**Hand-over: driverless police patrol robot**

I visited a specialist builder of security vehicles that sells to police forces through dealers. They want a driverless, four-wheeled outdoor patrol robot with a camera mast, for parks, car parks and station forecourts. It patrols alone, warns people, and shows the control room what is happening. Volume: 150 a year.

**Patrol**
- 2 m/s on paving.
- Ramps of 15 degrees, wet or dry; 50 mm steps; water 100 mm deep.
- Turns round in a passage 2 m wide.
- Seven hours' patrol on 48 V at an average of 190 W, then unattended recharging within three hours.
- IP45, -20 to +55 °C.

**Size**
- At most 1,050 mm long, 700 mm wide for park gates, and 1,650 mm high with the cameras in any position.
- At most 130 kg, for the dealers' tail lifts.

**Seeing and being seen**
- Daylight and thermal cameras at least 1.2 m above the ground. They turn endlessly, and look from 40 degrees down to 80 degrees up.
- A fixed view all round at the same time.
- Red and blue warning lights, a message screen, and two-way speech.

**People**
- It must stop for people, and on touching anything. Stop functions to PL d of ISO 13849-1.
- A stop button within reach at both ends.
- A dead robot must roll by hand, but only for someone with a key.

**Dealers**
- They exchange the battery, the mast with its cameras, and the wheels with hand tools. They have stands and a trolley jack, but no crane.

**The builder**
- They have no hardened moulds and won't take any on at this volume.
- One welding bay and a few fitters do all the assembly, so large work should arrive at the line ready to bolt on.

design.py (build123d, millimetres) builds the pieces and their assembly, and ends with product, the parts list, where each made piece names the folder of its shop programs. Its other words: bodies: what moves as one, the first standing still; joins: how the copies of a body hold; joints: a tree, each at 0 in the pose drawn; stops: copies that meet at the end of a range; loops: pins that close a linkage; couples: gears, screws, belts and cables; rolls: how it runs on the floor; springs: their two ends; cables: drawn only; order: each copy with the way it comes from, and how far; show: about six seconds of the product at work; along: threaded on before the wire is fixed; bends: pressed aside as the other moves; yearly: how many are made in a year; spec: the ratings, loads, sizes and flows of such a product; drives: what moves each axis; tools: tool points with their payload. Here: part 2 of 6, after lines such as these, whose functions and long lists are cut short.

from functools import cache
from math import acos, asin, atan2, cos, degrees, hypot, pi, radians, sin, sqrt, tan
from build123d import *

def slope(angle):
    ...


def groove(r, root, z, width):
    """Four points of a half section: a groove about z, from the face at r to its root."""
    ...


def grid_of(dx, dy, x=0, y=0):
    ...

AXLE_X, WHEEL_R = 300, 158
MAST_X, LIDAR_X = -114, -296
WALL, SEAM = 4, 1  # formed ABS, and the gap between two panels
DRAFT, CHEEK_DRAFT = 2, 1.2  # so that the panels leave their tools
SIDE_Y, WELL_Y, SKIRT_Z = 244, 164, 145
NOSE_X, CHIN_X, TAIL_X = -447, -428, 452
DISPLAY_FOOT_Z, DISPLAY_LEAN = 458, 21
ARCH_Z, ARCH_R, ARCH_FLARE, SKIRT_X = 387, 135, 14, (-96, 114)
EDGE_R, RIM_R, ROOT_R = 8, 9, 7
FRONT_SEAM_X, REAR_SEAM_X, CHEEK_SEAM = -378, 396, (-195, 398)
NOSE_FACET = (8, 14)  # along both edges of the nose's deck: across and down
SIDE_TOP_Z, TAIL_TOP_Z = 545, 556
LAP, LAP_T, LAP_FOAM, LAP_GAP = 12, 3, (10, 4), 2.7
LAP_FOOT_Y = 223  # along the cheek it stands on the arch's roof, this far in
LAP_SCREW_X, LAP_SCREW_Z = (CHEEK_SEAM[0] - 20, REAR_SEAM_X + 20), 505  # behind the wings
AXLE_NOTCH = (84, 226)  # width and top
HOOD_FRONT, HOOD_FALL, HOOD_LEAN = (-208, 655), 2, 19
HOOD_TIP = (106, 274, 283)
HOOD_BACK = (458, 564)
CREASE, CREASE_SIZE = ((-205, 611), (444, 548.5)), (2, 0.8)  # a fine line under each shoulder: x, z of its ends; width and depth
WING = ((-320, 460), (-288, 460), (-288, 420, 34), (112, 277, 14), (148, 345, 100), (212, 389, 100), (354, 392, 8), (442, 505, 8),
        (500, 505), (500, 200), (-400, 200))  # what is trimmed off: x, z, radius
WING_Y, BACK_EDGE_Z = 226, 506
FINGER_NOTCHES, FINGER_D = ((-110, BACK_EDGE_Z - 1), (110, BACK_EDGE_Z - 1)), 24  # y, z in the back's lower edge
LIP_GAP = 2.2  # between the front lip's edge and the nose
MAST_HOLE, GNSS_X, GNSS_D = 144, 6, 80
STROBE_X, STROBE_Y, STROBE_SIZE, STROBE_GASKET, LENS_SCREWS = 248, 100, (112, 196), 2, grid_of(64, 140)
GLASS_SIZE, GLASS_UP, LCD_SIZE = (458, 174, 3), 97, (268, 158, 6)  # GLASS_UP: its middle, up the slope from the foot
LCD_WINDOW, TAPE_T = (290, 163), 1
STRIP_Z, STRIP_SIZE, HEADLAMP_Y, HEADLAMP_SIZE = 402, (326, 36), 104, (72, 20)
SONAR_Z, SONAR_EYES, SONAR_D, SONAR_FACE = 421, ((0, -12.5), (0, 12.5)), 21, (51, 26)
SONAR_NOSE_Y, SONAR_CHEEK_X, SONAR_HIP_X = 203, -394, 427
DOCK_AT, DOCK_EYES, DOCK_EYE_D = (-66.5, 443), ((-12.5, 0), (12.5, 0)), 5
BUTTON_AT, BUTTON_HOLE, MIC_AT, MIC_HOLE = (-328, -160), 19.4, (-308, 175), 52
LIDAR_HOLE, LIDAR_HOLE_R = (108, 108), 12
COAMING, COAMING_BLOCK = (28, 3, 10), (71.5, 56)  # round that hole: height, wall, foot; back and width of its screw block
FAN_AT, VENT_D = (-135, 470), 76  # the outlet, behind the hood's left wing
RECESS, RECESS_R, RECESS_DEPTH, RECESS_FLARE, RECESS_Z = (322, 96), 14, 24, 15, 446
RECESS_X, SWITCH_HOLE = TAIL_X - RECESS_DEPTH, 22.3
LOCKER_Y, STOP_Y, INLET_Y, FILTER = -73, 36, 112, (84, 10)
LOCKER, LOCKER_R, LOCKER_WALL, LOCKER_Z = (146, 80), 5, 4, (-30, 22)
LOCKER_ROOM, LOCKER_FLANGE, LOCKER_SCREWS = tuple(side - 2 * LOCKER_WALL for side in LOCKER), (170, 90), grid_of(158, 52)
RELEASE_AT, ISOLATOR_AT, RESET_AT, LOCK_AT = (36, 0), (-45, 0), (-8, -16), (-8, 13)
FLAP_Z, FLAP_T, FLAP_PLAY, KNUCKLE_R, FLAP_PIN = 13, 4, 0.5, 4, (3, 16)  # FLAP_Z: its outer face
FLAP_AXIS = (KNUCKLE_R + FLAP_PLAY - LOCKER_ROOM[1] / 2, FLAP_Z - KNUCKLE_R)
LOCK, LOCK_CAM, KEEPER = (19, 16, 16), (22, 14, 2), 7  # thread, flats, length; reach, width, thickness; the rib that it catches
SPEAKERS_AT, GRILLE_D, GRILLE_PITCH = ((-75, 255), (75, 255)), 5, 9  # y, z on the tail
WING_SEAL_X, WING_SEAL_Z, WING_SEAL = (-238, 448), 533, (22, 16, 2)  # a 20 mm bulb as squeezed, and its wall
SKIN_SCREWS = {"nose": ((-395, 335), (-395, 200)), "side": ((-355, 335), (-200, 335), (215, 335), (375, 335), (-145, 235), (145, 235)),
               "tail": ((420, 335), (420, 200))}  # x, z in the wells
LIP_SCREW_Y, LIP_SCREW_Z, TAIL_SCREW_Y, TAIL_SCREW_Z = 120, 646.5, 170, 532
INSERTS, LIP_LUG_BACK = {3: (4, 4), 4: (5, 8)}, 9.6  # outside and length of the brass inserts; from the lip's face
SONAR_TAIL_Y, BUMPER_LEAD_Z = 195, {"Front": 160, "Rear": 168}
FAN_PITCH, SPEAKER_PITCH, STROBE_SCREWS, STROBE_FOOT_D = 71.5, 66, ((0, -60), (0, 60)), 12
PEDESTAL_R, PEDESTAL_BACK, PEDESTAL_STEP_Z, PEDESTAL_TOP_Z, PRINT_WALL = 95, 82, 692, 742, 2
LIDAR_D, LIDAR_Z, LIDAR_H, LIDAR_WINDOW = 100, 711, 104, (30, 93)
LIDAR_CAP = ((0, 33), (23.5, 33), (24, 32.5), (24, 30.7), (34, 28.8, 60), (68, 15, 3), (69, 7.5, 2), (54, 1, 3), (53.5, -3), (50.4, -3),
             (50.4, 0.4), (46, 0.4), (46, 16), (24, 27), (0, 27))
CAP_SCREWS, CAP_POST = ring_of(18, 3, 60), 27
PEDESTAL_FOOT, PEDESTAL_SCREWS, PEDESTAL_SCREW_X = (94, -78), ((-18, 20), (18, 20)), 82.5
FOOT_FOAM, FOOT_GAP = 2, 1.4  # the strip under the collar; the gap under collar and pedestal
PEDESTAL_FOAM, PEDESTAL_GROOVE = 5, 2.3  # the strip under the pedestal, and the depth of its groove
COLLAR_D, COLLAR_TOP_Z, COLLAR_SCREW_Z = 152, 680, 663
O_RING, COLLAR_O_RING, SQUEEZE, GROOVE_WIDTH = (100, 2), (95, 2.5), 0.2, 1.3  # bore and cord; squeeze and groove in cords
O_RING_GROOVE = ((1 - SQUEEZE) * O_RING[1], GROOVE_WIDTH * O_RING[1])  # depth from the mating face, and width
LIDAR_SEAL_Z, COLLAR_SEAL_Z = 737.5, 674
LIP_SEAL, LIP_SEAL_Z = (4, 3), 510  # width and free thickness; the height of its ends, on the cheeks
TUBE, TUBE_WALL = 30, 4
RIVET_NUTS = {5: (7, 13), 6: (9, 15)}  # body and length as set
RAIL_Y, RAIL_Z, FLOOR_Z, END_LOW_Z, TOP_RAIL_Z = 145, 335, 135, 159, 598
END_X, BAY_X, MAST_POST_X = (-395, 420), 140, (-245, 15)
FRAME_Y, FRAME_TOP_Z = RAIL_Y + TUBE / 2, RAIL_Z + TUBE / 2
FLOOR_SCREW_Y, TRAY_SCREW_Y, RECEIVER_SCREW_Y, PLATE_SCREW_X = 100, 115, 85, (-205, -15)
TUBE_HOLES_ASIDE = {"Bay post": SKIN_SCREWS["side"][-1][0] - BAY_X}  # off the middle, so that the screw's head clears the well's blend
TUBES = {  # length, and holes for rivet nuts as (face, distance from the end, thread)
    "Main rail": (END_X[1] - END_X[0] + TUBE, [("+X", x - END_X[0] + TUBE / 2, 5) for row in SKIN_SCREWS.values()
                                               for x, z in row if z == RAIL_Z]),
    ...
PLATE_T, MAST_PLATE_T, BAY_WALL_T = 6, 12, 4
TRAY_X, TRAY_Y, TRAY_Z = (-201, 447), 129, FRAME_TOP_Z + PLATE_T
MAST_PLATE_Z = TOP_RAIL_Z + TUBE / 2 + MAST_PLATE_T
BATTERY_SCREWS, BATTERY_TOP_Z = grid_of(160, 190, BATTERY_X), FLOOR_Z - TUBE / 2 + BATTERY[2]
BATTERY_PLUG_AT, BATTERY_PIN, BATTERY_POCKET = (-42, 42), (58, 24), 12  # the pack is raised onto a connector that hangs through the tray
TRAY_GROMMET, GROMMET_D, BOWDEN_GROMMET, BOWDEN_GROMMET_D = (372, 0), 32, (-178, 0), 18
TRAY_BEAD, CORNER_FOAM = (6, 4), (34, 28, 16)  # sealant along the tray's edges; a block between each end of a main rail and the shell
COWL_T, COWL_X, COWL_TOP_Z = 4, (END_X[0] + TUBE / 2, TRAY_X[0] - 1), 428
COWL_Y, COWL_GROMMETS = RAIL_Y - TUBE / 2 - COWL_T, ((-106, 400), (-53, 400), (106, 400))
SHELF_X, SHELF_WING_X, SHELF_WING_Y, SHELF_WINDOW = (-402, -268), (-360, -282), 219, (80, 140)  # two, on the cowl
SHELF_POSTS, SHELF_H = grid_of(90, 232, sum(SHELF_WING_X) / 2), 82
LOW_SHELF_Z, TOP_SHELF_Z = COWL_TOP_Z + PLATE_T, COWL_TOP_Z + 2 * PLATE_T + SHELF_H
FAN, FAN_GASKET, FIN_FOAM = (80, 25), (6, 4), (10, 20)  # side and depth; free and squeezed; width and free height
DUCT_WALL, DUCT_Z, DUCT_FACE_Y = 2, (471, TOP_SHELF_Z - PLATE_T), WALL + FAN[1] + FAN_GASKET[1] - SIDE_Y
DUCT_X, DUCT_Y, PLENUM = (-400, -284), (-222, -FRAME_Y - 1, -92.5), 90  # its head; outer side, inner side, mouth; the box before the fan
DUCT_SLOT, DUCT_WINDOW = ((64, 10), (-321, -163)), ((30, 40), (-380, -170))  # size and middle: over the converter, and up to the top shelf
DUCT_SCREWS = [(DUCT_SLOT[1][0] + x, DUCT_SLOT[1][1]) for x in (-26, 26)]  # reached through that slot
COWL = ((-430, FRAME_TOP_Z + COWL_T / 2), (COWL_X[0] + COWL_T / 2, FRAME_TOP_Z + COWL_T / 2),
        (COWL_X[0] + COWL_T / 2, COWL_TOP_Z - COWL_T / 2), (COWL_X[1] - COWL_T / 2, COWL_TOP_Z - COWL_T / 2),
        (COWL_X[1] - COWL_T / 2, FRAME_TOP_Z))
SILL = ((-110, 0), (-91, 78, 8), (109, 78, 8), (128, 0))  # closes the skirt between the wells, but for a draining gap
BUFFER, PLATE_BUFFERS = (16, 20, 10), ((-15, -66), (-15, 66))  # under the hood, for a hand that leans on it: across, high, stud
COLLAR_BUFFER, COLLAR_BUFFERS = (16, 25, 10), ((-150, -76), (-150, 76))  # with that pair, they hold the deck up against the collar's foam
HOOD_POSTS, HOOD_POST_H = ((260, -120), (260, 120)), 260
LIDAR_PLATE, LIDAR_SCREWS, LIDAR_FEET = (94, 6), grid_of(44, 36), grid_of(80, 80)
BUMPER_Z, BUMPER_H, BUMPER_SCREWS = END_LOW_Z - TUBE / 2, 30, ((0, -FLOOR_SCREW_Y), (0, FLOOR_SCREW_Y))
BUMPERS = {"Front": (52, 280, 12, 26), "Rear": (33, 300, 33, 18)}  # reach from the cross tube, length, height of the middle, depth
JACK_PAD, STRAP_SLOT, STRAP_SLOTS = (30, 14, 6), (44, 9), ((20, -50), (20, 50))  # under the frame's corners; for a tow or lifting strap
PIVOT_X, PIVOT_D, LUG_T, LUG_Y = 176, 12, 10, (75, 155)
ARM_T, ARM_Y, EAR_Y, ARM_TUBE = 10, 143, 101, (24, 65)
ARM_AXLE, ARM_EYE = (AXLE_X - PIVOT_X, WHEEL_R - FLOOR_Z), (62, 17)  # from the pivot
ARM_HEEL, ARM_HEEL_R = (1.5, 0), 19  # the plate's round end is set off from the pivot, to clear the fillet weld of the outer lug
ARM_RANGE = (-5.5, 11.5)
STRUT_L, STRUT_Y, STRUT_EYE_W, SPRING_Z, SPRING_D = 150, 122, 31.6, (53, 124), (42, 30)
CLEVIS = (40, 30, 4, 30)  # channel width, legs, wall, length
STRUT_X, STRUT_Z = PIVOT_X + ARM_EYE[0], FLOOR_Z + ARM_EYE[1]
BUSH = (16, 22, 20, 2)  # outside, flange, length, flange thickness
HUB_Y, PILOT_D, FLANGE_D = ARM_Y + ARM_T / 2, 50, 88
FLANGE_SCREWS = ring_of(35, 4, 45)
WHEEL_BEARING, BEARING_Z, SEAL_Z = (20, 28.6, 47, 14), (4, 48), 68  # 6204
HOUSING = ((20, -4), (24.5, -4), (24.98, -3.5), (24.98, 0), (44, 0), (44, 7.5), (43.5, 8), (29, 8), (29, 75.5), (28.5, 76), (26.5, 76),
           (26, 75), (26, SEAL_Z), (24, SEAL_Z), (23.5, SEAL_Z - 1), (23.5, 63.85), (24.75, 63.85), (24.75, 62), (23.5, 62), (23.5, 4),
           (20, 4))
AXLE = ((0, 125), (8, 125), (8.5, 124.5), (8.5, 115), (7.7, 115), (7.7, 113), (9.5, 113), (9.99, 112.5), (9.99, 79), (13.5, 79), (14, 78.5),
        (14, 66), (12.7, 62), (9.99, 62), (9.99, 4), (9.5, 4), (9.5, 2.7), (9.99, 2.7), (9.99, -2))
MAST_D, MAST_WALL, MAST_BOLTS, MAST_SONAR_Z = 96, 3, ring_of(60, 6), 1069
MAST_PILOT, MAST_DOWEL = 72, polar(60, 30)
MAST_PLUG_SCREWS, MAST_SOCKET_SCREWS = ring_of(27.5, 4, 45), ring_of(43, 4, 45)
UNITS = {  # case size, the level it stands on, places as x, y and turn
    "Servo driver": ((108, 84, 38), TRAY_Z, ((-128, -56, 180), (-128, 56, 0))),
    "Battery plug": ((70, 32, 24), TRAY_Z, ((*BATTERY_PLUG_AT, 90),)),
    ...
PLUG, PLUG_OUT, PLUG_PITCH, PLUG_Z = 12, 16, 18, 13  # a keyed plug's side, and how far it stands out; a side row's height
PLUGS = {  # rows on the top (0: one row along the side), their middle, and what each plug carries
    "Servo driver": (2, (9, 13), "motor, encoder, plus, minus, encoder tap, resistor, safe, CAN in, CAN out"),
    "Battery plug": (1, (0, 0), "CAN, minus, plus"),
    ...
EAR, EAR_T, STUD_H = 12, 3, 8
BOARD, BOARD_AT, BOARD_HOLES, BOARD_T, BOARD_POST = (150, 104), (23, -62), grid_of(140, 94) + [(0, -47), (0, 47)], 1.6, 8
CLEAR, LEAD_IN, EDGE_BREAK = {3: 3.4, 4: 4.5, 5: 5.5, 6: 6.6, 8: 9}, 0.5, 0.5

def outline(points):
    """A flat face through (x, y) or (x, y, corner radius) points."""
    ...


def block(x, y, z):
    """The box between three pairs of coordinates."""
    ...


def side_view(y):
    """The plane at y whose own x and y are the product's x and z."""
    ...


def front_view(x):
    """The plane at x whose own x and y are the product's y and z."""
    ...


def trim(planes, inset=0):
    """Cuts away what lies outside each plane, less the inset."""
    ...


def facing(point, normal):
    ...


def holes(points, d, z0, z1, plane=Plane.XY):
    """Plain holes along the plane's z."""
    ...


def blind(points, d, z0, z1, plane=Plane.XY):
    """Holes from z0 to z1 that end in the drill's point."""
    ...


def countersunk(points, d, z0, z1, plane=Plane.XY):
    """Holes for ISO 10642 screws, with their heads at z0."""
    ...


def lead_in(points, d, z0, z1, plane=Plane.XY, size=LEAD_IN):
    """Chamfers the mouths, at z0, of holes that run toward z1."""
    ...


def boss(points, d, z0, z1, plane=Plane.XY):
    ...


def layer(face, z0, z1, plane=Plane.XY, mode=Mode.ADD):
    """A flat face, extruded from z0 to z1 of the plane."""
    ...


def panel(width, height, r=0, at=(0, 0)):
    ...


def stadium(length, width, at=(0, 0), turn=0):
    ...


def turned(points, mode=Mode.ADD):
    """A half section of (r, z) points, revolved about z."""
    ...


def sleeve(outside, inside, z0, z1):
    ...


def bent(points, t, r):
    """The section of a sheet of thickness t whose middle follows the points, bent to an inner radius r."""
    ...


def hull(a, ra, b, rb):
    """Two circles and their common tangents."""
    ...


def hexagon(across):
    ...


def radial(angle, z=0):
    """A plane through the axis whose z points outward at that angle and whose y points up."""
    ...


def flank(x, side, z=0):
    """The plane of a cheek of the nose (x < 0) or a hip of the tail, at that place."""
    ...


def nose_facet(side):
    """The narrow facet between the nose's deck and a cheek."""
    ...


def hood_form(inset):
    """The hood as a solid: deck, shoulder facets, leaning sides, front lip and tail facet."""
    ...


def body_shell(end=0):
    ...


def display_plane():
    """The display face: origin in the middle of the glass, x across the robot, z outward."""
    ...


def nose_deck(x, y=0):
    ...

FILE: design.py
def hood_deck(x, y=0):
    return Plane((x, y, HOOD_FRONT[1] - (x - HOOD_FRONT[0]) * slope(HOOD_FALL)), x_dir=(1, 0, -slope(HOOD_FALL)),
                 z_dir=(slope(HOOD_FALL), 0, 1))


def nose_seam():
    """What is trimmed from each side of the nose."""
    x, z = CHEEK_SEAM
    return outline([(FRONT_SEAM_X, 100), (x + 20, 100), (x + 20, z + 28), (x - 8, z), (FRONT_SEAM_X, z, 12)])


def side_outline():
    x0, x1, x, z = FRONT_SEAM_X + SEAM, REAR_SEAM_X - SEAM, CHEEK_SEAM[0] + SEAM, CHEEK_SEAM[1] - SEAM
    width, top = AXLE_NOTCH
    notches = [p for a in (-AXLE_X, AXLE_X)
               for p in ((a - width / 2, SKIRT_Z), (a - width / 2, top, 36), (a + width / 2, top, 36), (a + width / 2, SKIRT_Z))]
    return outline([(x0, SKIRT_Z), *notches, (x1, SKIRT_Z), (x1, SIDE_TOP_Z), (x, SIDE_TOP_Z), (x, z, 11), (x0, z, 11)])


def lip_outline():
    """The lip's edge follows the nose's deck, facets and drafted cheeks at an even gap."""
    (across, down), top = NOSE_FACET, nose_deck(lip_plane(0).origin.X).origin.Z
    cheek_y = lambda z: flank(HOOD_FRONT[0] + WALL / 2 - (HOOD_FRONT[1] - z) * slope(HOOD_LEAN), 1).origin.Y
    half = [(cheek_y(200), 200, 0), (cheek_y(top - down), top - down, EDGE_R), (cheek_y(top) - across, top, EDGE_R)]
    with BuildSketch(mode=Mode.PRIVATE) as edge:
        add(outline(half + [(-y, z, r) for y, z, r in half[::-1]]))
        offset(amount=LIP_GAP)
    return edge.sketch.face()


def lip_plane(y):
    """Where a screw meets the hood's front lip."""
    return Plane((HOOD_FRONT[0] - (HOOD_FRONT[1] - LIP_SCREW_Z) * slope(HOOD_LEAN), y, LIP_SCREW_Z), x_dir=(0, -1, 0),
                 z_dir=(-1, 0, slope(HOOD_LEAN)))


def hood_back(y):
    return Plane((HOOD_BACK[0] + (HOOD_BACK[1] - TAIL_SCREW_Z) * slope(DRAFT), y, TAIL_SCREW_Z), x_dir=(0, 1, 0),
                 z_dir=(1, 0, slope(DRAFT)))


def hood_side(side, x, z):
    """A wing's outer face at that place, with its own y upward."""
    return Plane((x, side * (HOOD_TIP[1] - (z - HOOD_TIP[2]) * slope(DRAFT)), z), x_dir=(-side, 0, 0), z_dir=(0, side, slope(DRAFT)))


def strobe_holes():
    """x, y and diameter of the screw and cable holes, seen from above."""
    return [(STROBE_X + x, s * STROBE_Y + y, 6 if y else 12) for s in (-1, 1) for x, y in ((0, 0), *STROBE_SCREWS)]


def sonar_planes(end):
    """The ultrasonic sensors of the nose (end -1) or the tail (end 1), with z outward."""
    x, y, side_x = (NOSE_X, SONAR_NOSE_Y, SONAR_CHEEK_X) if end < 0 else (TAIL_X, SONAR_TAIL_Y, SONAR_HIP_X)
    return [plane for side in (-1, 1)
            for plane in (Plane((x, side * y, SONAR_Z), x_dir=(0, end, 0), z_dir=(end, 0, 0)), flank(side_x, side, SONAR_Z))]


def lap_screws(end):
    """Where a screw draws each flank of the nose (end -1) or the tail (end 1) onto its lap strip."""
    return [flank(LAP_SCREW_X[end > 0], side, LAP_SCREW_Z) for side in (-1, 1)]


def lidar_hole(grow=0, x=0):
    return panel(LIDAR_HOLE[0] + 2 * grow, LIDAR_HOLE[1] + 2 * grow, LIDAR_HOLE_R + grow, (x, 0))


def make_hood():
    with BuildPart() as hood:
        add(hood_form(0) - hood_form(WALL))
        for side in (-1, 1):
            layer(outline(WING), side * WING_Y, side * 300, side_view(0), Mode.SUBTRACT)
        add(block((HOOD_BACK[0] - 6, 500), (-300, 300), (200, BACK_EDGE_Z)), mode=Mode.SUBTRACT)
        holes(FINGER_NOTCHES, FINGER_D, HOOD_BACK[0] - 6, 500, front_view(0))
        layer(lip_outline(), -400, HOOD_FRONT[0] + WALL, front_view(0), Mode.SUBTRACT)
        for x, y, d in ((MAST_X, 0, MAST_HOLE), (GNSS_X, 0, GNSS_D + 1), *strobe_holes()):
            holes([(x, y)], d, 620, 660)
        for side in (-1, 1):
            holes([(0, 0)], CLEAR[3], 1, -WALL - 1, lip_plane(side * LIP_SCREW_Y))
            holes([(0, 0)], CLEAR[4], 1, -WALL - 1, hood_back(side * TAIL_SCREW_Y))
            (x0, z0), (x1, z1), (width, depth) = *CREASE, CREASE_SIZE
            line = stadium(hypot(x1 - x0, z1 - z0) + width, width, turn=degrees(atan2(z1 - z0, side * (x0 - x1))))
            layer(line, -depth, 1, hood_side(side, (x0 + x1) / 2, (z0 + z1) / 2), Mode.SUBTRACT)
    return hood.part


def nose_openings():
    """What is cut through the nose, seen from the front, in y and z."""
    lean = radians(DISPLAY_LEAN)
    return [panel(LCD_WINDOW[0], LCD_WINDOW[1] * cos(lean), 9, (0, display_plane().origin.Z - 0.5)),
            *(stadium(HEADLAMP_SIZE[0] + 1, HEADLAMP_SIZE[1] + 1, (s * HEADLAMP_Y, STRIP_Z)) for s in (-1, 1))]


def dock_holes():
    return [(DOCK_AT[0] + y, DOCK_AT[1] + z) for y, z in DOCK_EYES]


def make_nose():
    with BuildPart() as nose:
        add(body_shell(-1) & block((-500, CHEEK_SEAM[0]), (-300, 300), (SKIRT_Z, 700)))
        layer(nose_seam(), -300, 300, side_view(0), Mode.SUBTRACT)
        for opening in nose_openings():
            layer(opening, -460, -375, front_view(0), Mode.SUBTRACT)
        holes([(0, BUMPER_LEAD_Z["Front"])], 9, -460, -430, front_view(0))
        holes(dock_holes(), DOCK_EYE_D + 0.5, -460, -430, front_view(0))
        for plane in sonar_planes(-1):
            holes(SONAR_EYES, SONAR_D, 1, -WALL - 1, plane)
        holes(SKIN_SCREWS["nose"], CLEAR[5] + 0.5, -170, 170, side_view(0))
        for plane in lap_screws(-1):
            holes([(0, 0)], CLEAR[4] + 0.5, 1, -WALL - 1, plane)
        layer(lidar_hole(x=LIDAR_X), 620, 650, mode=Mode.SUBTRACT)
        holes([BUTTON_AT], BUTTON_HOLE, 620, 650)
        holes([MIC_AT], MIC_HOLE, 620, 650)
    return nose.part


def make_glass_tape():
    """Adhesive foam, which lets the nose grow and shrink under the glass."""
    with BuildPart() as tape:
        layer(panel(GLASS_SIZE[0] - 4, GLASS_SIZE[1] - 2, 8), 0, TAPE_T)
        layer(panel(GLASS_SIZE[0] - 44, LCD_WINDOW[1], 6), 0, TAPE_T, mode=Mode.SUBTRACT)
    return tape.part


def side_panel(side):
    with BuildPart() as part:
        add(body_shell())
        layer(side_outline(), -300, -100, side_view(0), Mode.INTERSECT)
        holes(SKIN_SCREWS["side"], CLEAR[5] + 0.5, -175, -150, side_view(0))
        if side < 0:
            holes([FAN_AT], VENT_D, -250, -230, side_view(0))
            holes(fan_screws(*FAN_AT), CLEAR[4], -250, -230, side_view(0))
            mirror(about=Plane.XZ, mode=Mode.REPLACE)
    return part.part


def fan_screws(x=0, y=0):
    return grid_of(FAN_PITCH, FAN_PITCH, x, y)


def speaker_screws():
    return [point for middle in SPEAKERS_AT for point in grid_of(SPEAKER_PITCH, SPEAKER_PITCH, *middle)]


def make_right_side_panel():
    return side_panel(1)


def make_left_side_panel():
    return side_panel(-1)


def tail_holes():
    """The round holes in the tail: the x of their face, their diameter, and their y and z."""
    grille = [(y + GRILLE_PITCH * (i + j / 2), z + GRILLE_PITCH * j * sin(radians(60))) for y, z in SPEAKERS_AT
              for j in range(-3, 4) for i in range(-3, 4) if abs(i + j) <= 3]
    return [(TAIL_X, GRILLE_D, grille), (TAIL_X, CLEAR[4], speaker_screws()), (TAIL_X, 9, [(0, BUMPER_LEAD_Z["Rear"])]),
            (TAIL_X, 12.4, [(s * TAIL_SCREW_Y, TAIL_SCREW_Z) for s in (-1, 1)]), (RECESS_X, CLEAR[4], fan_screws(INLET_Y, RECESS_Z)),
            (RECESS_X, SWITCH_HOLE, [(STOP_Y, RECESS_Z)]), (RECESS_X, VENT_D, [(INLET_Y, RECESS_Z)]),
            (RECESS_X, CLEAR[4], [(LOCKER_Y + y, RECESS_Z + z) for y, z in LOCKER_SCREWS])]


def locker_window():
    return panel(LOCKER[0] + 1, LOCKER[1] + 1, LOCKER_R + 0.5, (LOCKER_Y, RECESS_Z))


def make_rear_panel():
    with BuildPart() as tail:
        add(body_shell(1) & block((REAR_SEAM_X, 500), (-300, 300), (SKIRT_Z, TAIL_TOP_Z)))
        holes(SKIN_SCREWS["tail"], CLEAR[5] + 0.5, -170, 170, side_view(0))
        for plane in sonar_planes(1):
            holes(SONAR_EYES, SONAR_D, 1, -WALL - 1, plane)
        for x, d, points in tail_holes():
            holes(points, d, x - WALL - 1, x + 1, front_view(0))
        layer(locker_window(), RECESS_X - WALL - 1, RECESS_X + 1, front_view(0), Mode.SUBTRACT)
        for plane in lap_screws(1):
            holes([(0, 0)], CLEAR[4] + 0.5, 1, -WALL - 1, plane)
    return tail.part


def lining(end, depth, drafted=True):
    """The room above the right rail at a seam, less that depth from the inside of the nose or tail, or else of the side panel."""
    seam, inset, wires = (FRONT_SEAM_X, REAR_SEAM_X)[end > 0], WALL + depth, []
    shift = drafted * (abs(END_X[end > 0] - seam) + (TUBE - LAP) / 2) * slope(CHEEK_DRAFT)
    roof = lambda y: ARCH_Z - shift + inset / cos(radians(ARCH_FLARE)) - (SIDE_Y + shift - y) * slope(ARCH_FLARE)
    for x in (seam - 3 * LAP, LAP_SCREW_X[end > 0] + 3 * LAP):
        well, side = WELL_Y + shift - inset, flank(x, 1).origin.Y - inset
        wires.append((front_view(x) * outline([(RAIL_Y, RAIL_Z), (well, RAIL_Z), (well, roof(well), ROOT_R + inset),
                                               (side, roof(side), max(EDGE_R - inset, 1)), (side, 600), (RAIL_Y, 600)])).outer_wire())
    return Solid.make_loft(wires, ruled=True)


def seam_band(end, near, far):
    """What lies along the right seam of the nose or tail above the rail, between two distances from that panel's edge."""
    z0, z1, (x, z) = FRAME_TOP_Z + 0.5, SIDE_TOP_Z, CHEEK_SEAM

    def line(by):
        return ([(REAR_SEAM_X + by, z0), (REAR_SEAM_X + by, z1)] if end > 0 else
                [(FRONT_SEAM_X - by, z0), (FRONT_SEAM_X - by, z + by, max(12 + by, 0)), (x - by, z + by), (x - by, z1)])
    return Solid.extrude(side_view(RAIL_Y + 1) * outline(line(near) + line(far)[::-1]), (0, SIDE_Y - RAIL_Y, 0))


def lap_strip(end, side):
    """Bonded inside a side panel; its tongue carries the foam behind nose or tail, and its boss sets the squeeze."""
    screw, back = lap_screws(end)[1], -WALL - LAP_GAP
    with BuildPart() as strip:
        add(lining(end, 0, drafted=False) & seam_band(end, -SEAM - LAP, -SEAM))
        add(lining(end, LAP_GAP) & seam_band(end, -SEAM - LAP, LAP))
        add(lining(end, LAP_GAP + LAP_T), mode=Mode.SUBTRACT)
        layer(panel(38, 24, 4, (end * 11, 0)), back - 2 * LAP_T, back - LAP_T / 2, screw)
        boss([(0, 0)], 12, -WALL, -WALL - INSERTS[4][1] - 4, screw)
        holes([(0, 0)], INSERTS[4][0], -WALL, -WALL - INSERTS[4][1] - 2, screw)
        if side < 0:
            mirror(about=Plane.XZ, mode=Mode.REPLACE)
    return strip.part


def front_lap(side, x, y):
    """The front strip is printed in two pieces, from their joint to x and outside y; one length of foam bridges the joint."""
    return lap_strip(-1, side) & block((FRONT_SEAM_X + SEAM + LAP, x), (side * y, side * SIDE_Y), (RAIL_Z, 600))


def make_left_arch_lap():
    return front_lap(-1, NOSE_X, RAIL_Y)


def make_right_arch_lap():
    return front_lap(1, NOSE_X, RAIL_Y)


def make_left_cheek_lap():
    return front_lap(-1, 0, LAP_FOOT_Y)


def make_right_cheek_lap():
    return front_lap(1, 0, LAP_FOOT_Y)


def make_left_tail_lap():
    return lap_strip(1, -1)


def make_right_tail_lap():
    return lap_strip(1, 1)


def make_lap_foam(end, side):
    width, free = LAP_FOAM
    with BuildPart() as foam:
        add(lining(end, LAP_GAP - free) & seam_band(end, (LAP - width) / 2, (LAP + width) / 2))
        add(lining(end, LAP_GAP), mode=Mode.SUBTRACT)
        if side < 0:
            mirror(about=Plane.XZ, mode=Mode.REPLACE)
    return foam.part


def make_locker():
    """A frame that is set through the recess's floor from inside; the rib under its roof stops the flap and takes the cam."""
    (back, mouth), (width, height) = LOCKER_Z, LOCKER_ROOM
    with BuildPart() as locker:
        layer(panel(*LOCKER, LOCKER_R), back, mouth)
        chamfer(locker.faces().sort_by(Axis.Z)[-1].edges(), 1)
        layer(panel(*LOCKER_FLANGE, 12), -WALL - LOCKER_WALL, -WALL)
        for x, y in LOCKER_SCREWS:
            layer(panel(14, 12, 0, (x - x / abs(x), y)), back, -WALL)
        layer(panel(width, height), back, mouth, mode=Mode.SUBTRACT)
        layer(panel(width, KEEPER, 0, (0, (height - KEEPER) / 2)), FLAP_Z - LOCK[2] + 0.2, FLAP_Z - FLAP_T)
        holes(LOCKER_SCREWS, CLEAR[4], back, 0)
        holes([FLAP_AXIS], FLAP_PIN[0] + 0.3, -LOCKER[0] / 2, LOCKER[0] / 2, Plane.YZ)
    return locker.part


def make_locker_plate():
    """The locker's back, which carries its switches and takes the pull on the handle."""
    with BuildPart() as plate:
        layer(panel(LOCKER_FLANGE[0], LOCKER[1], LOCKER_R), -PLATE_T, 0)
        holes([RELEASE_AT, ISOLATOR_AT], SWITCH_HOLE, -PLATE_T, 0)
        holes([RESET_AT], BUTTON_HOLE, -PLATE_T, 0)
        holes(LOCKER_SCREWS, 4, -PLATE_T, 0)
    return plate.part


def lock_section(play=0):
    """Round, with two flats against turning."""
    with BuildSketch(mode=Mode.PRIVATE) as section:
        Circle((LOCK[0] + play) / 2)
        Rectangle(LOCK[1] + play, 2 * LOCK[0], mode=Mode.INTERSECT)
    return section.sketch.face()


def flap_pin_seats():
    """From and to, along the flap's axis."""
    return [(side * (LOCKER_ROOM[0] / 2 - FLAP_PLAY), side * (LOCKER[0] / 2 - FLAP_PIN[1])) for side in (-1, 1)]


def make_locker_flap():
    """It drops open onto the sill, and can't be shut while the brake release is pulled."""
    half, top = (side / 2 - FLAP_PLAY for side in LOCKER_ROOM)
    with BuildPart() as flap:
        add(block((-half, half), (FLAP_AXIS[0], top), (FLAP_Z - FLAP_T, FLAP_Z)))
        boss([FLAP_AXIS], 2 * KNUCKLE_R, -half, half, Plane.YZ)
        layer(Pos(*LOCK_AT) * lock_section(0.4), FLAP_Z - FLAP_T, FLAP_Z, mode=Mode.SUBTRACT)
        for seat in flap_pin_seats():
            blind([FLAP_AXIS], FLAP_PIN[0], *seat, Plane.YZ)
    return flap.part


def make_lock_body():
    with BuildPart() as body:
        layer(lock_section(), -LOCK[2], 0)
        turned(((0, 0), (11.5, 0), (11.5, 1.5), (9.5, 3), (0, 3)))
        holes([(0, 0)], 12.1, -LOCK[2], 3)
        holes([(0, 0)], 15.1, 1, 3)
    return body.part


def make_lock_plug():
    """The key turns it through a quarter, and comes out only when it is locked."""
    shoulder = -LOCK[2] - 0.1
    with BuildPart() as plug:
        turned(((0, shoulder), (6, shoulder), (6, 1.05), (7.5, 1.05), (7.5, 3), (0, 3)))
        layer(panel(7, 7), shoulder - LOCK_CAM[2] + 0.2, shoulder)
        layer(panel(1.6, 8), -6, 3, mode=Mode.SUBTRACT)
        holes([(0, 0)], 4, shoulder - LOCK_CAM[2], shoulder + 7)
    return plug.part


def make_lock_cam():
    reach, width, t = LOCK_CAM
    with BuildPart() as cam:
        layer(hull((0, 0), width / 2, (0, reach - 6), 6), -t, 0)
        chamfer(cam.faces().sort_by(Axis.Z)[-1].edges(), LEAD_IN)
        layer(panel(7.1, 7.1), -t, 0, mode=Mode.SUBTRACT)
    return cam.part


def make_lip_lug():
    """Bonded to the nose's deck, with an insert for a screw through the hood's lip."""
    seat = lip_plane(0)
    with BuildPart() as lug:
        add(block((-215, -196), (-25, 25), (635, 650)))
        trim([seat.offset(-WALL - 0.1), facing(nose_deck(-208).origin, -nose_deck(0).z_dir), facing((-205.5, 0, 647.6), (-0.8, 0, 1)),
              facing(seat.offset(-LIP_LUG_BACK).origin, -seat.z_dir)])
        holes([(0, 0)], CLEAR[3], 0, -LIP_LUG_BACK, seat)
        holes([(0, 0)], INSERTS[3][0], INSERTS[3][1] - LIP_LUG_BACK, -LIP_LUG_BACK - 1, seat)
    return lug.part


def make_foam_strip(length, width, t):
    """Behind the hood's back, beside the computer's fins and at the rails' ends."""
    with BuildPart() as seal:
        layer(panel(length, width), 0, t)
    return seal.part


def nose_saddle(grow):
    """The nose's deck, facets and cheeks, where the hood's lip straddles them."""
    with BuildPart(mode=Mode.PRIVATE) as saddle:
        add(block((LIDAR_X, CHEEK_SEAM[0]), (-300, 300), (LIP_SEAL_Z, 700)))
        trim([nose_deck(LIDAR_X), *(plane for side in (-1, 1) for plane in (flank(NOSE_X, side), nose_facet(side)))], -grow)
        fillet(saddle.edges().filter_by(lambda e: LIDAR_X + 1 < e.center().X < CHEEK_SEAM[0] - 1 and e.center().Z > LIP_SEAL_Z + 1),
               EDGE_R + grow)
    return saddle.part


def make_lip_seal():
    """One strip under the edge of the hood's lip: across the nose's deck, and down both cheeks to below the wing seals."""
    (width, t), lip = LIP_SEAL, lip_plane(0)
    with BuildPart() as seal:
        add(nose_saddle(t))
        add(nose_saddle(0), mode=Mode.SUBTRACT)
        trim([lip, facing(lip.offset(-width).origin, -lip.z_dir)])
    return seal.part


def make_wing_seal():
    """Shuts the slot between wing and side panel against spray, and against the fan's warm air."""
    (width, height, wall), half = WING_SEAL, (WING_SEAL_X[1] - WING_SEAL_X[0]) / 2
    middle = (0, wall + height / 2)
    with BuildPart() as seal:
        add(block((-half, half), (-6, 6), (0, 2 * wall)))
        layer(stadium(width, height, middle), -half, half, Plane.YZ)
        layer(stadium(width - 2 * wall, height - 2 * wall, middle), -half, half, Plane.YZ, Mode.SUBTRACT)
    return seal.part


def make_tail_boss():
    """Bonded into the rear panel, with an insert for a screw through the hood's back."""
    with BuildPart() as part:
        boss([(0, TAIL_SCREW_Z)], 24, TAIL_X, TAIL_X + 6, front_view(0))
        boss([(0, TAIL_SCREW_Z)], 12, TAIL_X - 14, TAIL_X, front_view(0))
        trim([hood_back(0).offset(-WALL - 0.1)])
        holes([(0, 0)], INSERTS[4][0], 0, -WALL - INSERTS[4][1] - 3, hood_back(0))
    return part.part


def make_antenna_cover():
    with BuildPart() as cover:
        turned(((0, 0), (GNSS_D / 2 - 0.6, 0), (GNSS_D / 2, -0.6), (GNSS_D / 2, -WALL), (GNSS_D / 2 + 8, -WALL),
                (GNSS_D / 2 + 8, -WALL - 2), (GNSS_D / 2 - 3, -WALL - 2), (GNSS_D / 2 - 3, -2.5), (0, -2.5)))
    return cover.part


def pedestal_form(inset):
    """A drum, a cone with a flat brow on it, and a hump toward the mast; its flat back lets the hood lift off."""
    r, step, top = PEDESTAL_R - inset, PEDESTAL_STEP_Z - inset, PEDESTAL_TOP_Z - inset
    with BuildPart() as form:
        turned(((0, 620), (r, 620), (r - 2, step, 9 - inset), (80 - inset, step, 3), (64 - inset, top, 8 - inset), (0, top)))
        hump = Solid.make_loft([(Plane.XY.offset(z) * panel(60 - inset, w - 2 * inset, 12 - inset,
            (PEDESTAL_BACK - 30 - inset / 2, 0))).outer_wire() for z, w in ((step - 12, 92), (top - 1, 66))], ruled=True)
        add(hump.fillet(5 - inset, hump.faces().sort_by(Axis.Z)[-1].edges()))
        trim([facing((-PEDESTAL_R + 2, 0, PEDESTAL_STEP_Z - 8), (-1, 0, -0.3)), facing((PEDESTAL_BACK, 0, 0), (1, 0, 0))], inset)
        layer(outline([(-76 + inset, step + 3.5), (-57 + inset, top + 2), (-110, top + 2), (-110, step + 3.5)]), -60, 60, side_view(0),
              Mode.SUBTRACT)
    return form.part


def pedestal_foot(outside, inside):
    """A band round the pedestal's foot, between two distances from its edge."""
    r, front = PEDESTAL_FOOT
    with BuildSketch(mode=Mode.PRIVATE) as band:
        for inset, mode in ((outside, Mode.ADD), (inside, Mode.SUBTRACT)):
            add(Circle(r - inset, mode=Mode.PRIVATE) & panel(PEDESTAL_BACK - front - 2 * inset, 2 * r, 0, ((PEDESTAL_BACK + front) / 2, 0)),
                mode=mode)
    return band.sketch.face()


def make_coaming():
    """Cemented to the deck round the lidar's hole: water that passes the pedestal's foam stays outside it."""
    (height, wall, foot), (back, width) = COAMING, COAMING_BLOCK
    with BuildPart() as coaming:
        layer(lidar_hole(foot), 0, wall)
        layer(lidar_hole(wall), 0, height)
        add(block((0, back), (-width / 2, width / 2), (0, height)))
        chamfer(coaming.edges().group_by(Axis.X)[-1].sort_by(Axis.Z)[-1], 1)
        layer(lidar_hole(), 0, height, mode=Mode.SUBTRACT)
        holes(PEDESTAL_SCREWS, INSERTS[4][0], back, back - INSERTS[4][1] - 2, front_view(0))
    return coaming.part


def make_lidar_pedestal():
    """Screwed through its back to the coaming, it rises and falls with the deck, and slides on the lidar."""
    deck = Plane(Pos(-LIDAR_X, 0, 0) * nose_deck(LIDAR_X).location)
    back, (pad, width) = Plane(deck.location * front_view(0).location), COAMING_BLOCK
    with BuildPart() as pedestal:
        add(pedestal_form(0) - pedestal_form(PRINT_WALL))
        layer(pedestal_foot(0.5, 10), 0, FOOT_GAP + PEDESTAL_GROOVE + PRINT_WALL, deck)
        layer(panel(width, COAMING[0], 0, (0, COAMING[0] / 2)), pad, PEDESTAL_BACK - 0.7, back)
        trim([facing(deck.offset(FOOT_GAP).origin, -deck.z_dir)])
        layer(pedestal_foot(1.8, 8.6), 0, FOOT_GAP + PEDESTAL_GROOVE, deck, Mode.SUBTRACT)
        countersunk(PEDESTAL_SCREWS, 4, PEDESTAL_SCREW_X, pad, back)
        holes(PEDESTAL_SCREWS, 9, PEDESTAL_SCREW_X, PEDESTAL_SCREW_X + 2, back)
        holes([(0, 0)], LIDAR_D + 1.5, PEDESTAL_TOP_Z - 10, PEDESTAL_TOP_Z + 1)
        r, (depth, width) = LIDAR_D / 2, O_RING_GROOVE
        turned(((r + 4, PEDESTAL_TOP_Z), (r + 4, LIDAR_SEAL_Z - 3.5), (r + 0.4, LIDAR_SEAL_Z - 3.5),
                *groove(r + 0.4, r + depth, LIDAR_SEAL_Z, width), (r + 0.4, PEDESTAL_TOP_Z)))
    return pedestal.part


def make_pedestal_foam():
    """Its ends stand apart at the front, the deck's lowest place, as a drain."""
    top = FOOT_GAP + PEDESTAL_GROOVE
    with BuildPart() as foam:
        layer(pedestal_foot(2.2, 8.2), top - PEDESTAL_FOAM, top)
        layer(panel(24, 4, 0, (PEDESTAL_FOOT[1], 0)), top - PEDESTAL_FOAM, top, mode=Mode.SUBTRACT)
    return foam.part

def make_lidar_cap():
    with BuildPart() as cap:
        turned(LIDAR_CAP)
        countersunk(CAP_SCREWS, 4, LIDAR_CAP[0][1], CAP_POST - 1)
    return cap.part


def make_mast_collar():
    """It is pressed onto its foam and held by a set screw at the back, and slides up to bare the mast's bolts."""
    deck, r, screw = hood_deck(MAST_X), COLLAR_D / 2, radial(0, COLLAR_SCREW_Z)
    z, cord, bore = deck.origin.Z, COLLAR_O_RING[1], MAST_D / 2 + 0.4
    seat = groove(bore, MAST_D / 2 + (1 - SQUEEZE) * cord, COLLAR_SEAL_Z, GROOVE_WIDTH * cord)[::-1]
    with BuildPart() as collar:
        turned(((r, z - 5), (r, z + 12, 12), (57, COLLAR_TOP_Z, 3), (bore, COLLAR_TOP_Z), *seat, (bore, z + 5), (bore + 1, z + 4),
                (52, z + 4), (52, COLLAR_TOP_Z - 2.5), (56, COLLAR_TOP_Z - 2.5), (r - 4, z + 10, 8), (r - 4, z - 5)))
        trim([facing((0, 0, z + FOOT_GAP), -deck.z_dir)])
        boss([(0, 0)], 10, 50, r - 5, screw)
        for d, start in ((4.2, 0), (INSERTS[4][0], MAST_D / 2 + 4), (6, MAST_D / 2 + 4 + INSERTS[4][1])):
            holes([(0, 0)], d, start, r + 1, screw)
    return collar.part


# ================================================================ frame and plates
FACE_ANGLE = {"+X": 0, "+Y": 90, "-Y": 270}


def rivet_holes(points, d, z, plane=Plane.XY):
    """For countersunk rivet nuts, in a wall whose face is at z."""
    holes(points, RIVET_NUTS[d][0] + 0.1, z - TUBE_WALL - 1, z, plane)
    lead_in(points, RIVET_NUTS[d][0] + 0.1, z, z - 1, plane, 1)


def frame_tube(name):
    length, threads = TUBES[name]
    with BuildPart() as tube:
        with BuildSketch():
            Rectangle(TUBE, TUBE)
            Rectangle(TUBE - 2 * TUBE_WALL, TUBE - 2 * TUBE_WALL, mode=Mode.SUBTRACT)
        extrude(amount=length)
        for face, z, d in threads:
            rivet_holes([(TUBE_HOLES_ASIDE.get(name, 0), 0)], d, TUBE / 2, radial(FACE_ANGLE[face], z))
    return tube.part


def make_main_rail():
    return frame_tube("Main rail")


def make_cross_tube():
    return frame_tube("Cross tube")


def make_low_cross_tube():
    return frame_tube("Low cross tube")


def make_floor_rail():
    return frame_tube("Floor rail")


def make_bay_post():
    return frame_tube("Bay post")


def make_end_post():
    return frame_tube("End post")


def make_mast_post():
    return frame_tube("Mast post")


def make_top_rail():
    return frame_tube("Top rail")


def make_strut_stub():
    return frame_tube("Strut stub")


def make_motor_cowl(drilled=True):
    """Keeps what the front wheels throw up out of the room above the tray, and carries the shelves."""
    with BuildPart() as cowl:
        layer(bent(COWL, COWL_T, COWL_T), -COWL_Y, COWL_Y, Plane.XZ)
        if drilled:
            holes(COWL_GROMMETS, GROMMET_D, COWL_X[1] - COWL_T, COWL_X[1], Plane.YZ)
            rivet_holes(SHELF_POSTS, 5, COWL_TOP_Z)
    return cowl.part


def make_cowl_side():
    (x0, x1), r = COWL_X, 2 * COWL_T
    with BuildPart() as side:
        layer(outline([(x0, FRAME_TOP_Z), (x1, FRAME_TOP_Z), (x1, COWL_TOP_Z, r), (x0, COWL_TOP_Z, r)]), -COWL_T / 2, COWL_T / 2)
    return side.part


def make_sill():
    with BuildPart() as sill:
        layer(outline(SILL), -BAY_WALL_T / 2, BAY_WALL_T / 2)
    return sill.part


def bay_wall(width):
    """Closes one side of the battery's bay, and stiffens the frame between the arms' pivots."""
    with BuildPart() as wall:
        layer(panel(width, RAIL_Z - FLOOR_Z - TUBE), -BAY_WALL_T / 2, BAY_WALL_T / 2)
    return wall.part


def make_bay_end_wall():
    return bay_wall(2 * RAIL_Y - TUBE)


def make_bay_side_wall():
    return bay_wall(2 * BAY_X - TUBE)


def make_pivot_lug():
    foot = BAY_X + TUBE / 2 - PIVOT_X
    with BuildPart() as lug:
        layer(outline([(foot, -13), (14, -13, 12), (14, 13, 12), (foot, 13)]), -LUG_T / 2, LUG_T / 2)
        holes([(0, 0)], PIVOT_D + 0.05, -LUG_T, LUG_T)
        for side in (-1, 1):
            lead_in([(0, 0)], PIVOT_D + 0.05, side * LUG_T / 2, 0)
    return lug.part


def make_strut_clevis():
    width, legs, wall, length = CLEVIS
    with BuildPart() as clevis:
        add(block((-width / 2, width / 2), (0, legs), (-length / 2, length / 2)))
        add(block((wall - width / 2, width / 2 - wall), (wall, legs), (-length, length)), mode=Mode.SUBTRACT)
        holes([(RAIL_Z - TUBE / 2 - STRUT_Z - STRUT_L, 0)], 8.2, -width, width, Plane.YZ)
    return clevis.part


def belly_screws():
    return grid_of(2 * BAY_X, 2 * FLOOR_SCREW_Y)


def belly_outline():
    return panel(2 * BAY_X + TUBE - 2, 2 * FRAME_Y - 2, 8)


def make_belly_plate():
    with BuildPart() as plate:
        layer(belly_outline(), 0, PLATE_T)
        chamfer(plate.edges().filter_by(Plane.XY), EDGE_BREAK)  # the battery is handled by this rim
        holes(belly_screws() + BATTERY_SCREWS, CLEAR[6] + 0.4, 0, PLATE_T)
    return plate.part


def unit_ears(name):
    """Screw holes of a cased unit, about its middle: two on small ones, four on large ones."""
    length, width, _ = UNITS[name][0]
    return grid_of(length + EAR, width - 2 * EAR) if width > 80 else [(-(length + EAR) / 2, 0), ((length + EAR) / 2, 0)]


def unit_places(name):
    _, level, places = UNITS[name]
    return [Pos(x, y, level) * Rot(0, 0, turn) for x, y, turn in places]


def unit_screws(level):
    points = [(place * Pos(*ear)).position for name in UNITS if UNITS[name][1] == level for place in unit_places(name)
              for ear in unit_ears(name)]
    return [(round(p.X, 2), round(p.Y, 2)) for p in points]


def unit_plugs(name):
    """Where each plug stands on a cased unit, with its z outward."""
    (_, width, height), (rows, (x, y), names) = UNITS[name][0], PLUGS.get(name, (0, (0, 0), ""))
    names = names.split(", ") if names else []
    columns = -(-len(names) // max(rows, 1))
    along = lambda k: x + PLUG_PITCH * (k % columns - (columns - 1) / 2)
    return {plug: Pos(along(k), y + (PLUG_PITCH + 2) * (k // columns - (rows - 1) / 2), height) if rows
            else Pos(along(k), width / 2, PLUG_Z) * Rot(-90, 0, 0) for k, plug in enumerate(names)}


def tray_screws():
    return [(x, s * TRAY_SCREW_Y) for x in (-BAY_X, BAY_X, END_X[1]) for s in (-1, 1)]


def board_posts():
    return [(BOARD_AT[0] + x, BOARD_AT[1] + y) for x, y in BOARD_HOLES]


def tray_threads():
    return {3: board_posts(), 4: unit_screws(TRAY_Z), 6: list(HOOD_POSTS)}


def make_tray():
    with BuildPart() as tray:
        layer(panel(TRAY_X[1] - TRAY_X[0], 2 * TRAY_Y, 6, (sum(TRAY_X) / 2, 0)), 0, PLATE_T)
        layer(panel(BATTERY_PIN[1] + 2, BATTERY_PIN[0] + 2, 4, BATTERY_PLUG_AT), 0, PLATE_T, mode=Mode.SUBTRACT)
        holes([TRAY_GROMMET], GROMMET_D, 0, PLATE_T)
        holes([BOWDEN_GROMMET], BOWDEN_GROMMET_D, 0, PLATE_T)
        holes(tray_screws(), CLEAR[5] + 0.5, 0, PLATE_T)
        for d, points in tray_threads().items():
            holes(points, d, 0, PLATE_T)
    return tray.part


def make_tray_bead():
    """Sealant, gunned in between the tray and the rails, the mast's posts and the cowl."""
    (width, height), (x0, x1) = TRAY_BEAD, (COWL_X[1], END_X[1] + TUBE / 2)
    with BuildPart() as bead:
        layer(panel(x1 - x0, 2 * (TRAY_Y + width), 0, ((x0 + x1) / 2, 0)), 0, height)
        layer(panel(TRAY_X[1] - TRAY_X[0], 2 * TRAY_Y, 6, (sum(TRAY_X) / 2, 0)), 0, height, mode=Mode.SUBTRACT)
        for side in (-1, 1):
            layer(panel(TUBE, TUBE, 0, (MAST_POST_X[1], side * RAIL_Y)), 0, height, mode=Mode.SUBTRACT)
    return bead.part


def shelf_threads():
    """Either shelf has the holes of both."""
    return sorted({*unit_screws(LOW_SHELF_Z), *unit_screws(TOP_SHELF_Z), *DUCT_SCREWS})


def make_shelf():
    (x0, x1), (wing0, wing1) = SHELF_X, SHELF_WING_X
    half = [(x1, COWL_Y, 4), (wing1, COWL_Y, 4), (wing1, SHELF_WING_Y, 6), (wing0, SHELF_WING_Y, 6), (wing0, COWL_Y, 4), (x0, COWL_Y, 6)]
    with BuildPart() as shelf:
        layer(outline(half + [(x, -y, r) for x, y, r in half[::-1]]), 0, PLATE_T)
        layer(panel(*SHELF_WINDOW, 10, (sum(SHELF_X) / 2, 0)), 0, PLATE_T, mode=Mode.SUBTRACT)
        holes(SHELF_POSTS, CLEAR[5] + 0.5, 0, PLATE_T)
        holes(shelf_threads(), 4, 0, PLATE_T)
    return shelf.part


def make_air_duct():
    """It hangs under the top shelf, and runs outside the mast's post back to the outlet fan."""
    (front, rear), (outer, inner, mouth), (floor, roof) = DUCT_X, DUCT_Y, DUCT_Z
    x0, x1, foot = FAN_AT[0] - PLENUM / 2, FAN_AT[0] + PLENUM / 2, FAN_AT[1] - PLENUM / 2
    with BuildPart() as duct:
        for t, mode in ((0, Mode.ADD), (DUCT_WALL, Mode.SUBTRACT)):
            layer(outline([(front + t, mouth), (front + t, outer + t, 24 - t), (x0 - 50, outer + t), (x0 + t, DUCT_FACE_Y + t),
                           (x0 + t, inner - t), (rear - t, inner - t, 14 + t), (rear - t, mouth)]), floor + t, roof - t, mode=mode)
            add(block((x0 + t, x1 - t), (DUCT_FACE_Y + t, inner - t), (foot + t, roof - t)), mode=mode)
        holes([FAN_AT], VENT_D, -DUCT_FACE_Y, -DUCT_FACE_Y - DUCT_WALL, side_view(0))
        layer(stadium(*DUCT_SLOT[0], DUCT_SLOT[1]), floor, floor + DUCT_WALL, mode=Mode.SUBTRACT)
        layer(panel(*DUCT_WINDOW[0], 4, DUCT_WINDOW[1]), roof - DUCT_WALL, roof, mode=Mode.SUBTRACT)
        holes(SHELF_POSTS[:1], 11, floor, roof)
        boss(DUCT_SCREWS, 16, roof - EAR_T, roof)
        holes(DUCT_SCREWS, CLEAR[4], roof - EAR_T, roof)
    return duct.part


def make_fan_gasket():
    with BuildPart() as gasket:
        layer(panel(FAN[0] + 4, FAN[0] + 4, 4), 0, FAN_GASKET[0])
        holes([(0, 0)], VENT_D, 0, FAN_GASKET[0])
    return gasket.part


def about_mast(points):
    return [(MAST_X + x, y) for x, y in points]


def mast_plate_threads():
    return {8: about_mast(MAST_BOLTS), 6: [*PLATE_BUFFERS, *COLLAR_BUFFERS], 5: [(LIDAR_X + x, y) for x, y in LIDAR_FEET],
            4: unit_screws(MAST_PLATE_Z) + about_mast(MAST_SOCKET_SCREWS)}


def mast_plate_screws():
    return [(x, s * RAIL_Y) for x in PLATE_SCREW_X for s in (-1, 1)]


def make_mast_plate():
    half = [(45, FRAME_Y - 1, 10), (MAST_POST_X[0] + 10, FRAME_Y - 1, 10), (-262, 56, 10), (LIDAR_X - 50, 56, 10)]
    with BuildPart() as plate:
        layer(outline(half + [(x, -y, r) for x, y, r in half[::-1]]), 0, MAST_PLATE_T)
        holes([(MAST_X, 0)], MAST_PILOT + 0.2, 0, MAST_PLATE_T)
        holes(about_mast([MAST_DOWEL]), 4, 0, MAST_PLATE_T)
        holes([(LIDAR_X, 0)], 66, 0, MAST_PLATE_T)  # for the lidar's plug, and a key to its screws
        holes([(GNSS_X, -48)], 30, 0, MAST_PLATE_T)
        holes(mast_plate_screws(), CLEAR[6] + 0.4, 0, MAST_PLATE_T)
        for d, points in mast_plate_threads().items():
            holes(points, d, 0, MAST_PLATE_T)
    return plate.part


def make_lidar_plate():
    side, t = LIDAR_PLATE
    with BuildPart() as plate:
        layer(panel(side, side, 7), 0, t)
        holes(LIDAR_FEET, CLEAR[5], 0, t)
        holes(LIDAR_SCREWS, CLEAR[4], 0, t)
        holes([(0, 0)], 20, 0, t)
    return plate.part


def carrier_line(end):
    reach, _, middle, _ = BUMPERS[end]
    return ((-TUBE / 2, -1.5), (reach + 1.5, -1.5), (reach + 1.5, middle + BUMPER_H / 2))


def bumper_carrier(end):
    with BuildPart() as carrier:
        layer(bent(carrier_line(end), 3, 3), -130, 130, Plane.XZ)
        holes(BUMPER_SCREWS, CLEAR[6] + 0.4, -3, 0)
        for middle in STRAP_SLOTS:
            layer(stadium(*STRAP_SLOT, middle, 90), -3, 0, mode=Mode.SUBTRACT)
        holes([(0, BUMPER_LEAD_Z[end] - BUMPER_Z)], 7, 20, 70, Plane.YZ)
    return carrier.part


def make_front_bumper_carrier():
    return bumper_carrier("Front")


def make_rear_bumper_carrier():
    return bumper_carrier("Rear")


def make_jack_pad():
    with BuildPart() as pad:
        sleeve(*JACK_PAD[:2], 0, JACK_PAD[2])
    return pad.part


# ================================================================ suspension
def arm_screws():
    return [(ARM_AXLE[0] + x, ARM_AXLE[1] + y) for x, y in FLANGE_SCREWS]


def make_arm_plate():
    with BuildPart() as plate:
        layer(hull(ARM_HEEL, ARM_HEEL_R, ARM_AXLE, FLANGE_D / 2 + 1), -ARM_T / 2, ARM_T / 2)
        for points, d in (([(0, 0)], ARM_TUBE[0] + 0.2), ([ARM_AXLE], PILOT_D), ([ARM_EYE], 8.2), (arm_screws(), CLEAR[6])):
            holes(points, d, -ARM_T, ARM_T)
    return plate.part


def make_arm_ear():
    with BuildPart() as ear:
        layer(hull((0, 0), 19, ARM_EYE, 12), -ARM_T / 2, ARM_T / 2)
        holes([(0, 0)], ARM_TUBE[0] + 0.2, -ARM_T, ARM_T)
        holes([ARM_EYE], 8.2, -ARM_T, ARM_T)
    return ear.part


def arm_tube_section():
    r, bore, z = ARM_TUBE[0] / 2, BUSH[0] / 2, ARM_TUBE[1] / 2
    return ((bore + 0.5, -z), (r - 0.5, -z), (r, 0.5 - z), (r, z - 0.5), (r - 0.5, z), (bore + 0.5, z), (bore, z - 0.5), (bore, 0.5 - z))


def make_arm_tube():
    with BuildPart() as tube:
        turned(arm_tube_section())
    return tube.part


def make_pivot_bush():
    outside, flange, length, t = BUSH
    with BuildPart() as bush:
        sleeve(outside + 0.04, PIVOT_D + 0.06, -length, 0)
        sleeve(flange, PIVOT_D + 0.06, 0, t)
    return bush.part


def make_pivot_bolt():
    grip = LUG_Y[1] - LUG_Y[0] + LUG_T
    with BuildPart() as bolt:
        turned(((0, 9), (8.3, 9), (9, 8.3), (9, 0), (PIVOT_D / 2, 0), (PIVOT_D / 2, 0.1 - grip), (5, 0.1 - grip), (5, -grip - 16),
                (0, -grip - 16)))
        layer(hexagon(6), 4, 9, mode=Mode.SUBTRACT)
    return bolt.part


def strut_travel(angle):
    """How far a strut closes when its arm rises by that angle."""
    eye = Vector(ARM_EYE).rotate(Axis.Z, angle)
    return STRUT_L - hypot(ARM_EYE[0] - eye.X, ARM_EYE[1] + STRUT_L - eye.Y)


def strut_eye(z):
    boss([(0, z)], 20, -10, 10, Plane.XZ)
    for side in (-1, 1):
        add(Solid.make_cone(8, 6, STRUT_EYE_W / 2 - 10, Plane((0, side * 10, z), z_dir=(0, side, 0))))  # its spacers lead it into a fork
    holes([(0, z)], 8.1, -20, 20, Plane.XZ)


def make_damper_body():
    with BuildPart() as body:
        turned(((0, 6), (7, 6), (11, 16), (11, SPRING_Z[0] - 6), (SPRING_D[0] / 2, SPRING_Z[0] - 4), (SPRING_D[0] / 2, SPRING_Z[0]),
                (11, SPRING_Z[0]), (11, 96), (0, 96)))
        strut_eye(0)
        holes([(0, 0)], 16, 60 - strut_travel(ARM_RANGE[1]), 68 - strut_travel(ARM_RANGE[0]))
        holes([(0, 0)], 8.06, 60, 96)
    return body.part


def make_damper_rod():
    with BuildPart() as rod:
        turned(((0, 60), (7.97, 60), (7.97, 68), (4, 68), (4, SPRING_Z[1]), (SPRING_D[0] / 2, SPRING_Z[1]),
                (SPRING_D[0] / 2, SPRING_Z[1] + 3), (7, SPRING_Z[1] + 7), (7, STRUT_L - 6), (0, STRUT_L - 6)))
        strut_eye(STRUT_L)
    return rod.part


def make_damper_spring():
    with BuildPart() as spring:
        sleeve(*SPRING_D, 0, SPRING_Z[1] - SPRING_Z[0])
    return spring.part


# ================================================================ hubs, drives and wheels
def make_bearing_housing():
    with BuildPart() as housing:
        turned(HOUSING)
        holes(FLANGE_SCREWS, CLEAR[6], 0, 8)
    return housing.part


def make_bearing_spacer():
    with BuildPart() as spacer:
        sleeve(46.8, 41, BEARING_Z[0] + WHEEL_BEARING[3], BEARING_Z[1])
    return spacer.part


def key_seat(key, mode=Mode.SUBTRACT):
    width, length, z, floor = key
    layer(stadium(length, width, (0, z), 90), floor, floor + width, radial(0), mode)


def keyway(key, z0, z1):
    add(block((0, key[3] + key[0] + 0.3), (-key[0] / 2, key[0] / 2), (z0, z1)), mode=Mode.SUBTRACT)


def axle(end, keys):
    with BuildPart() as shaft:
        turned(AXLE + end)
        for key in keys:
            key_seat(key)
    return shaft.part
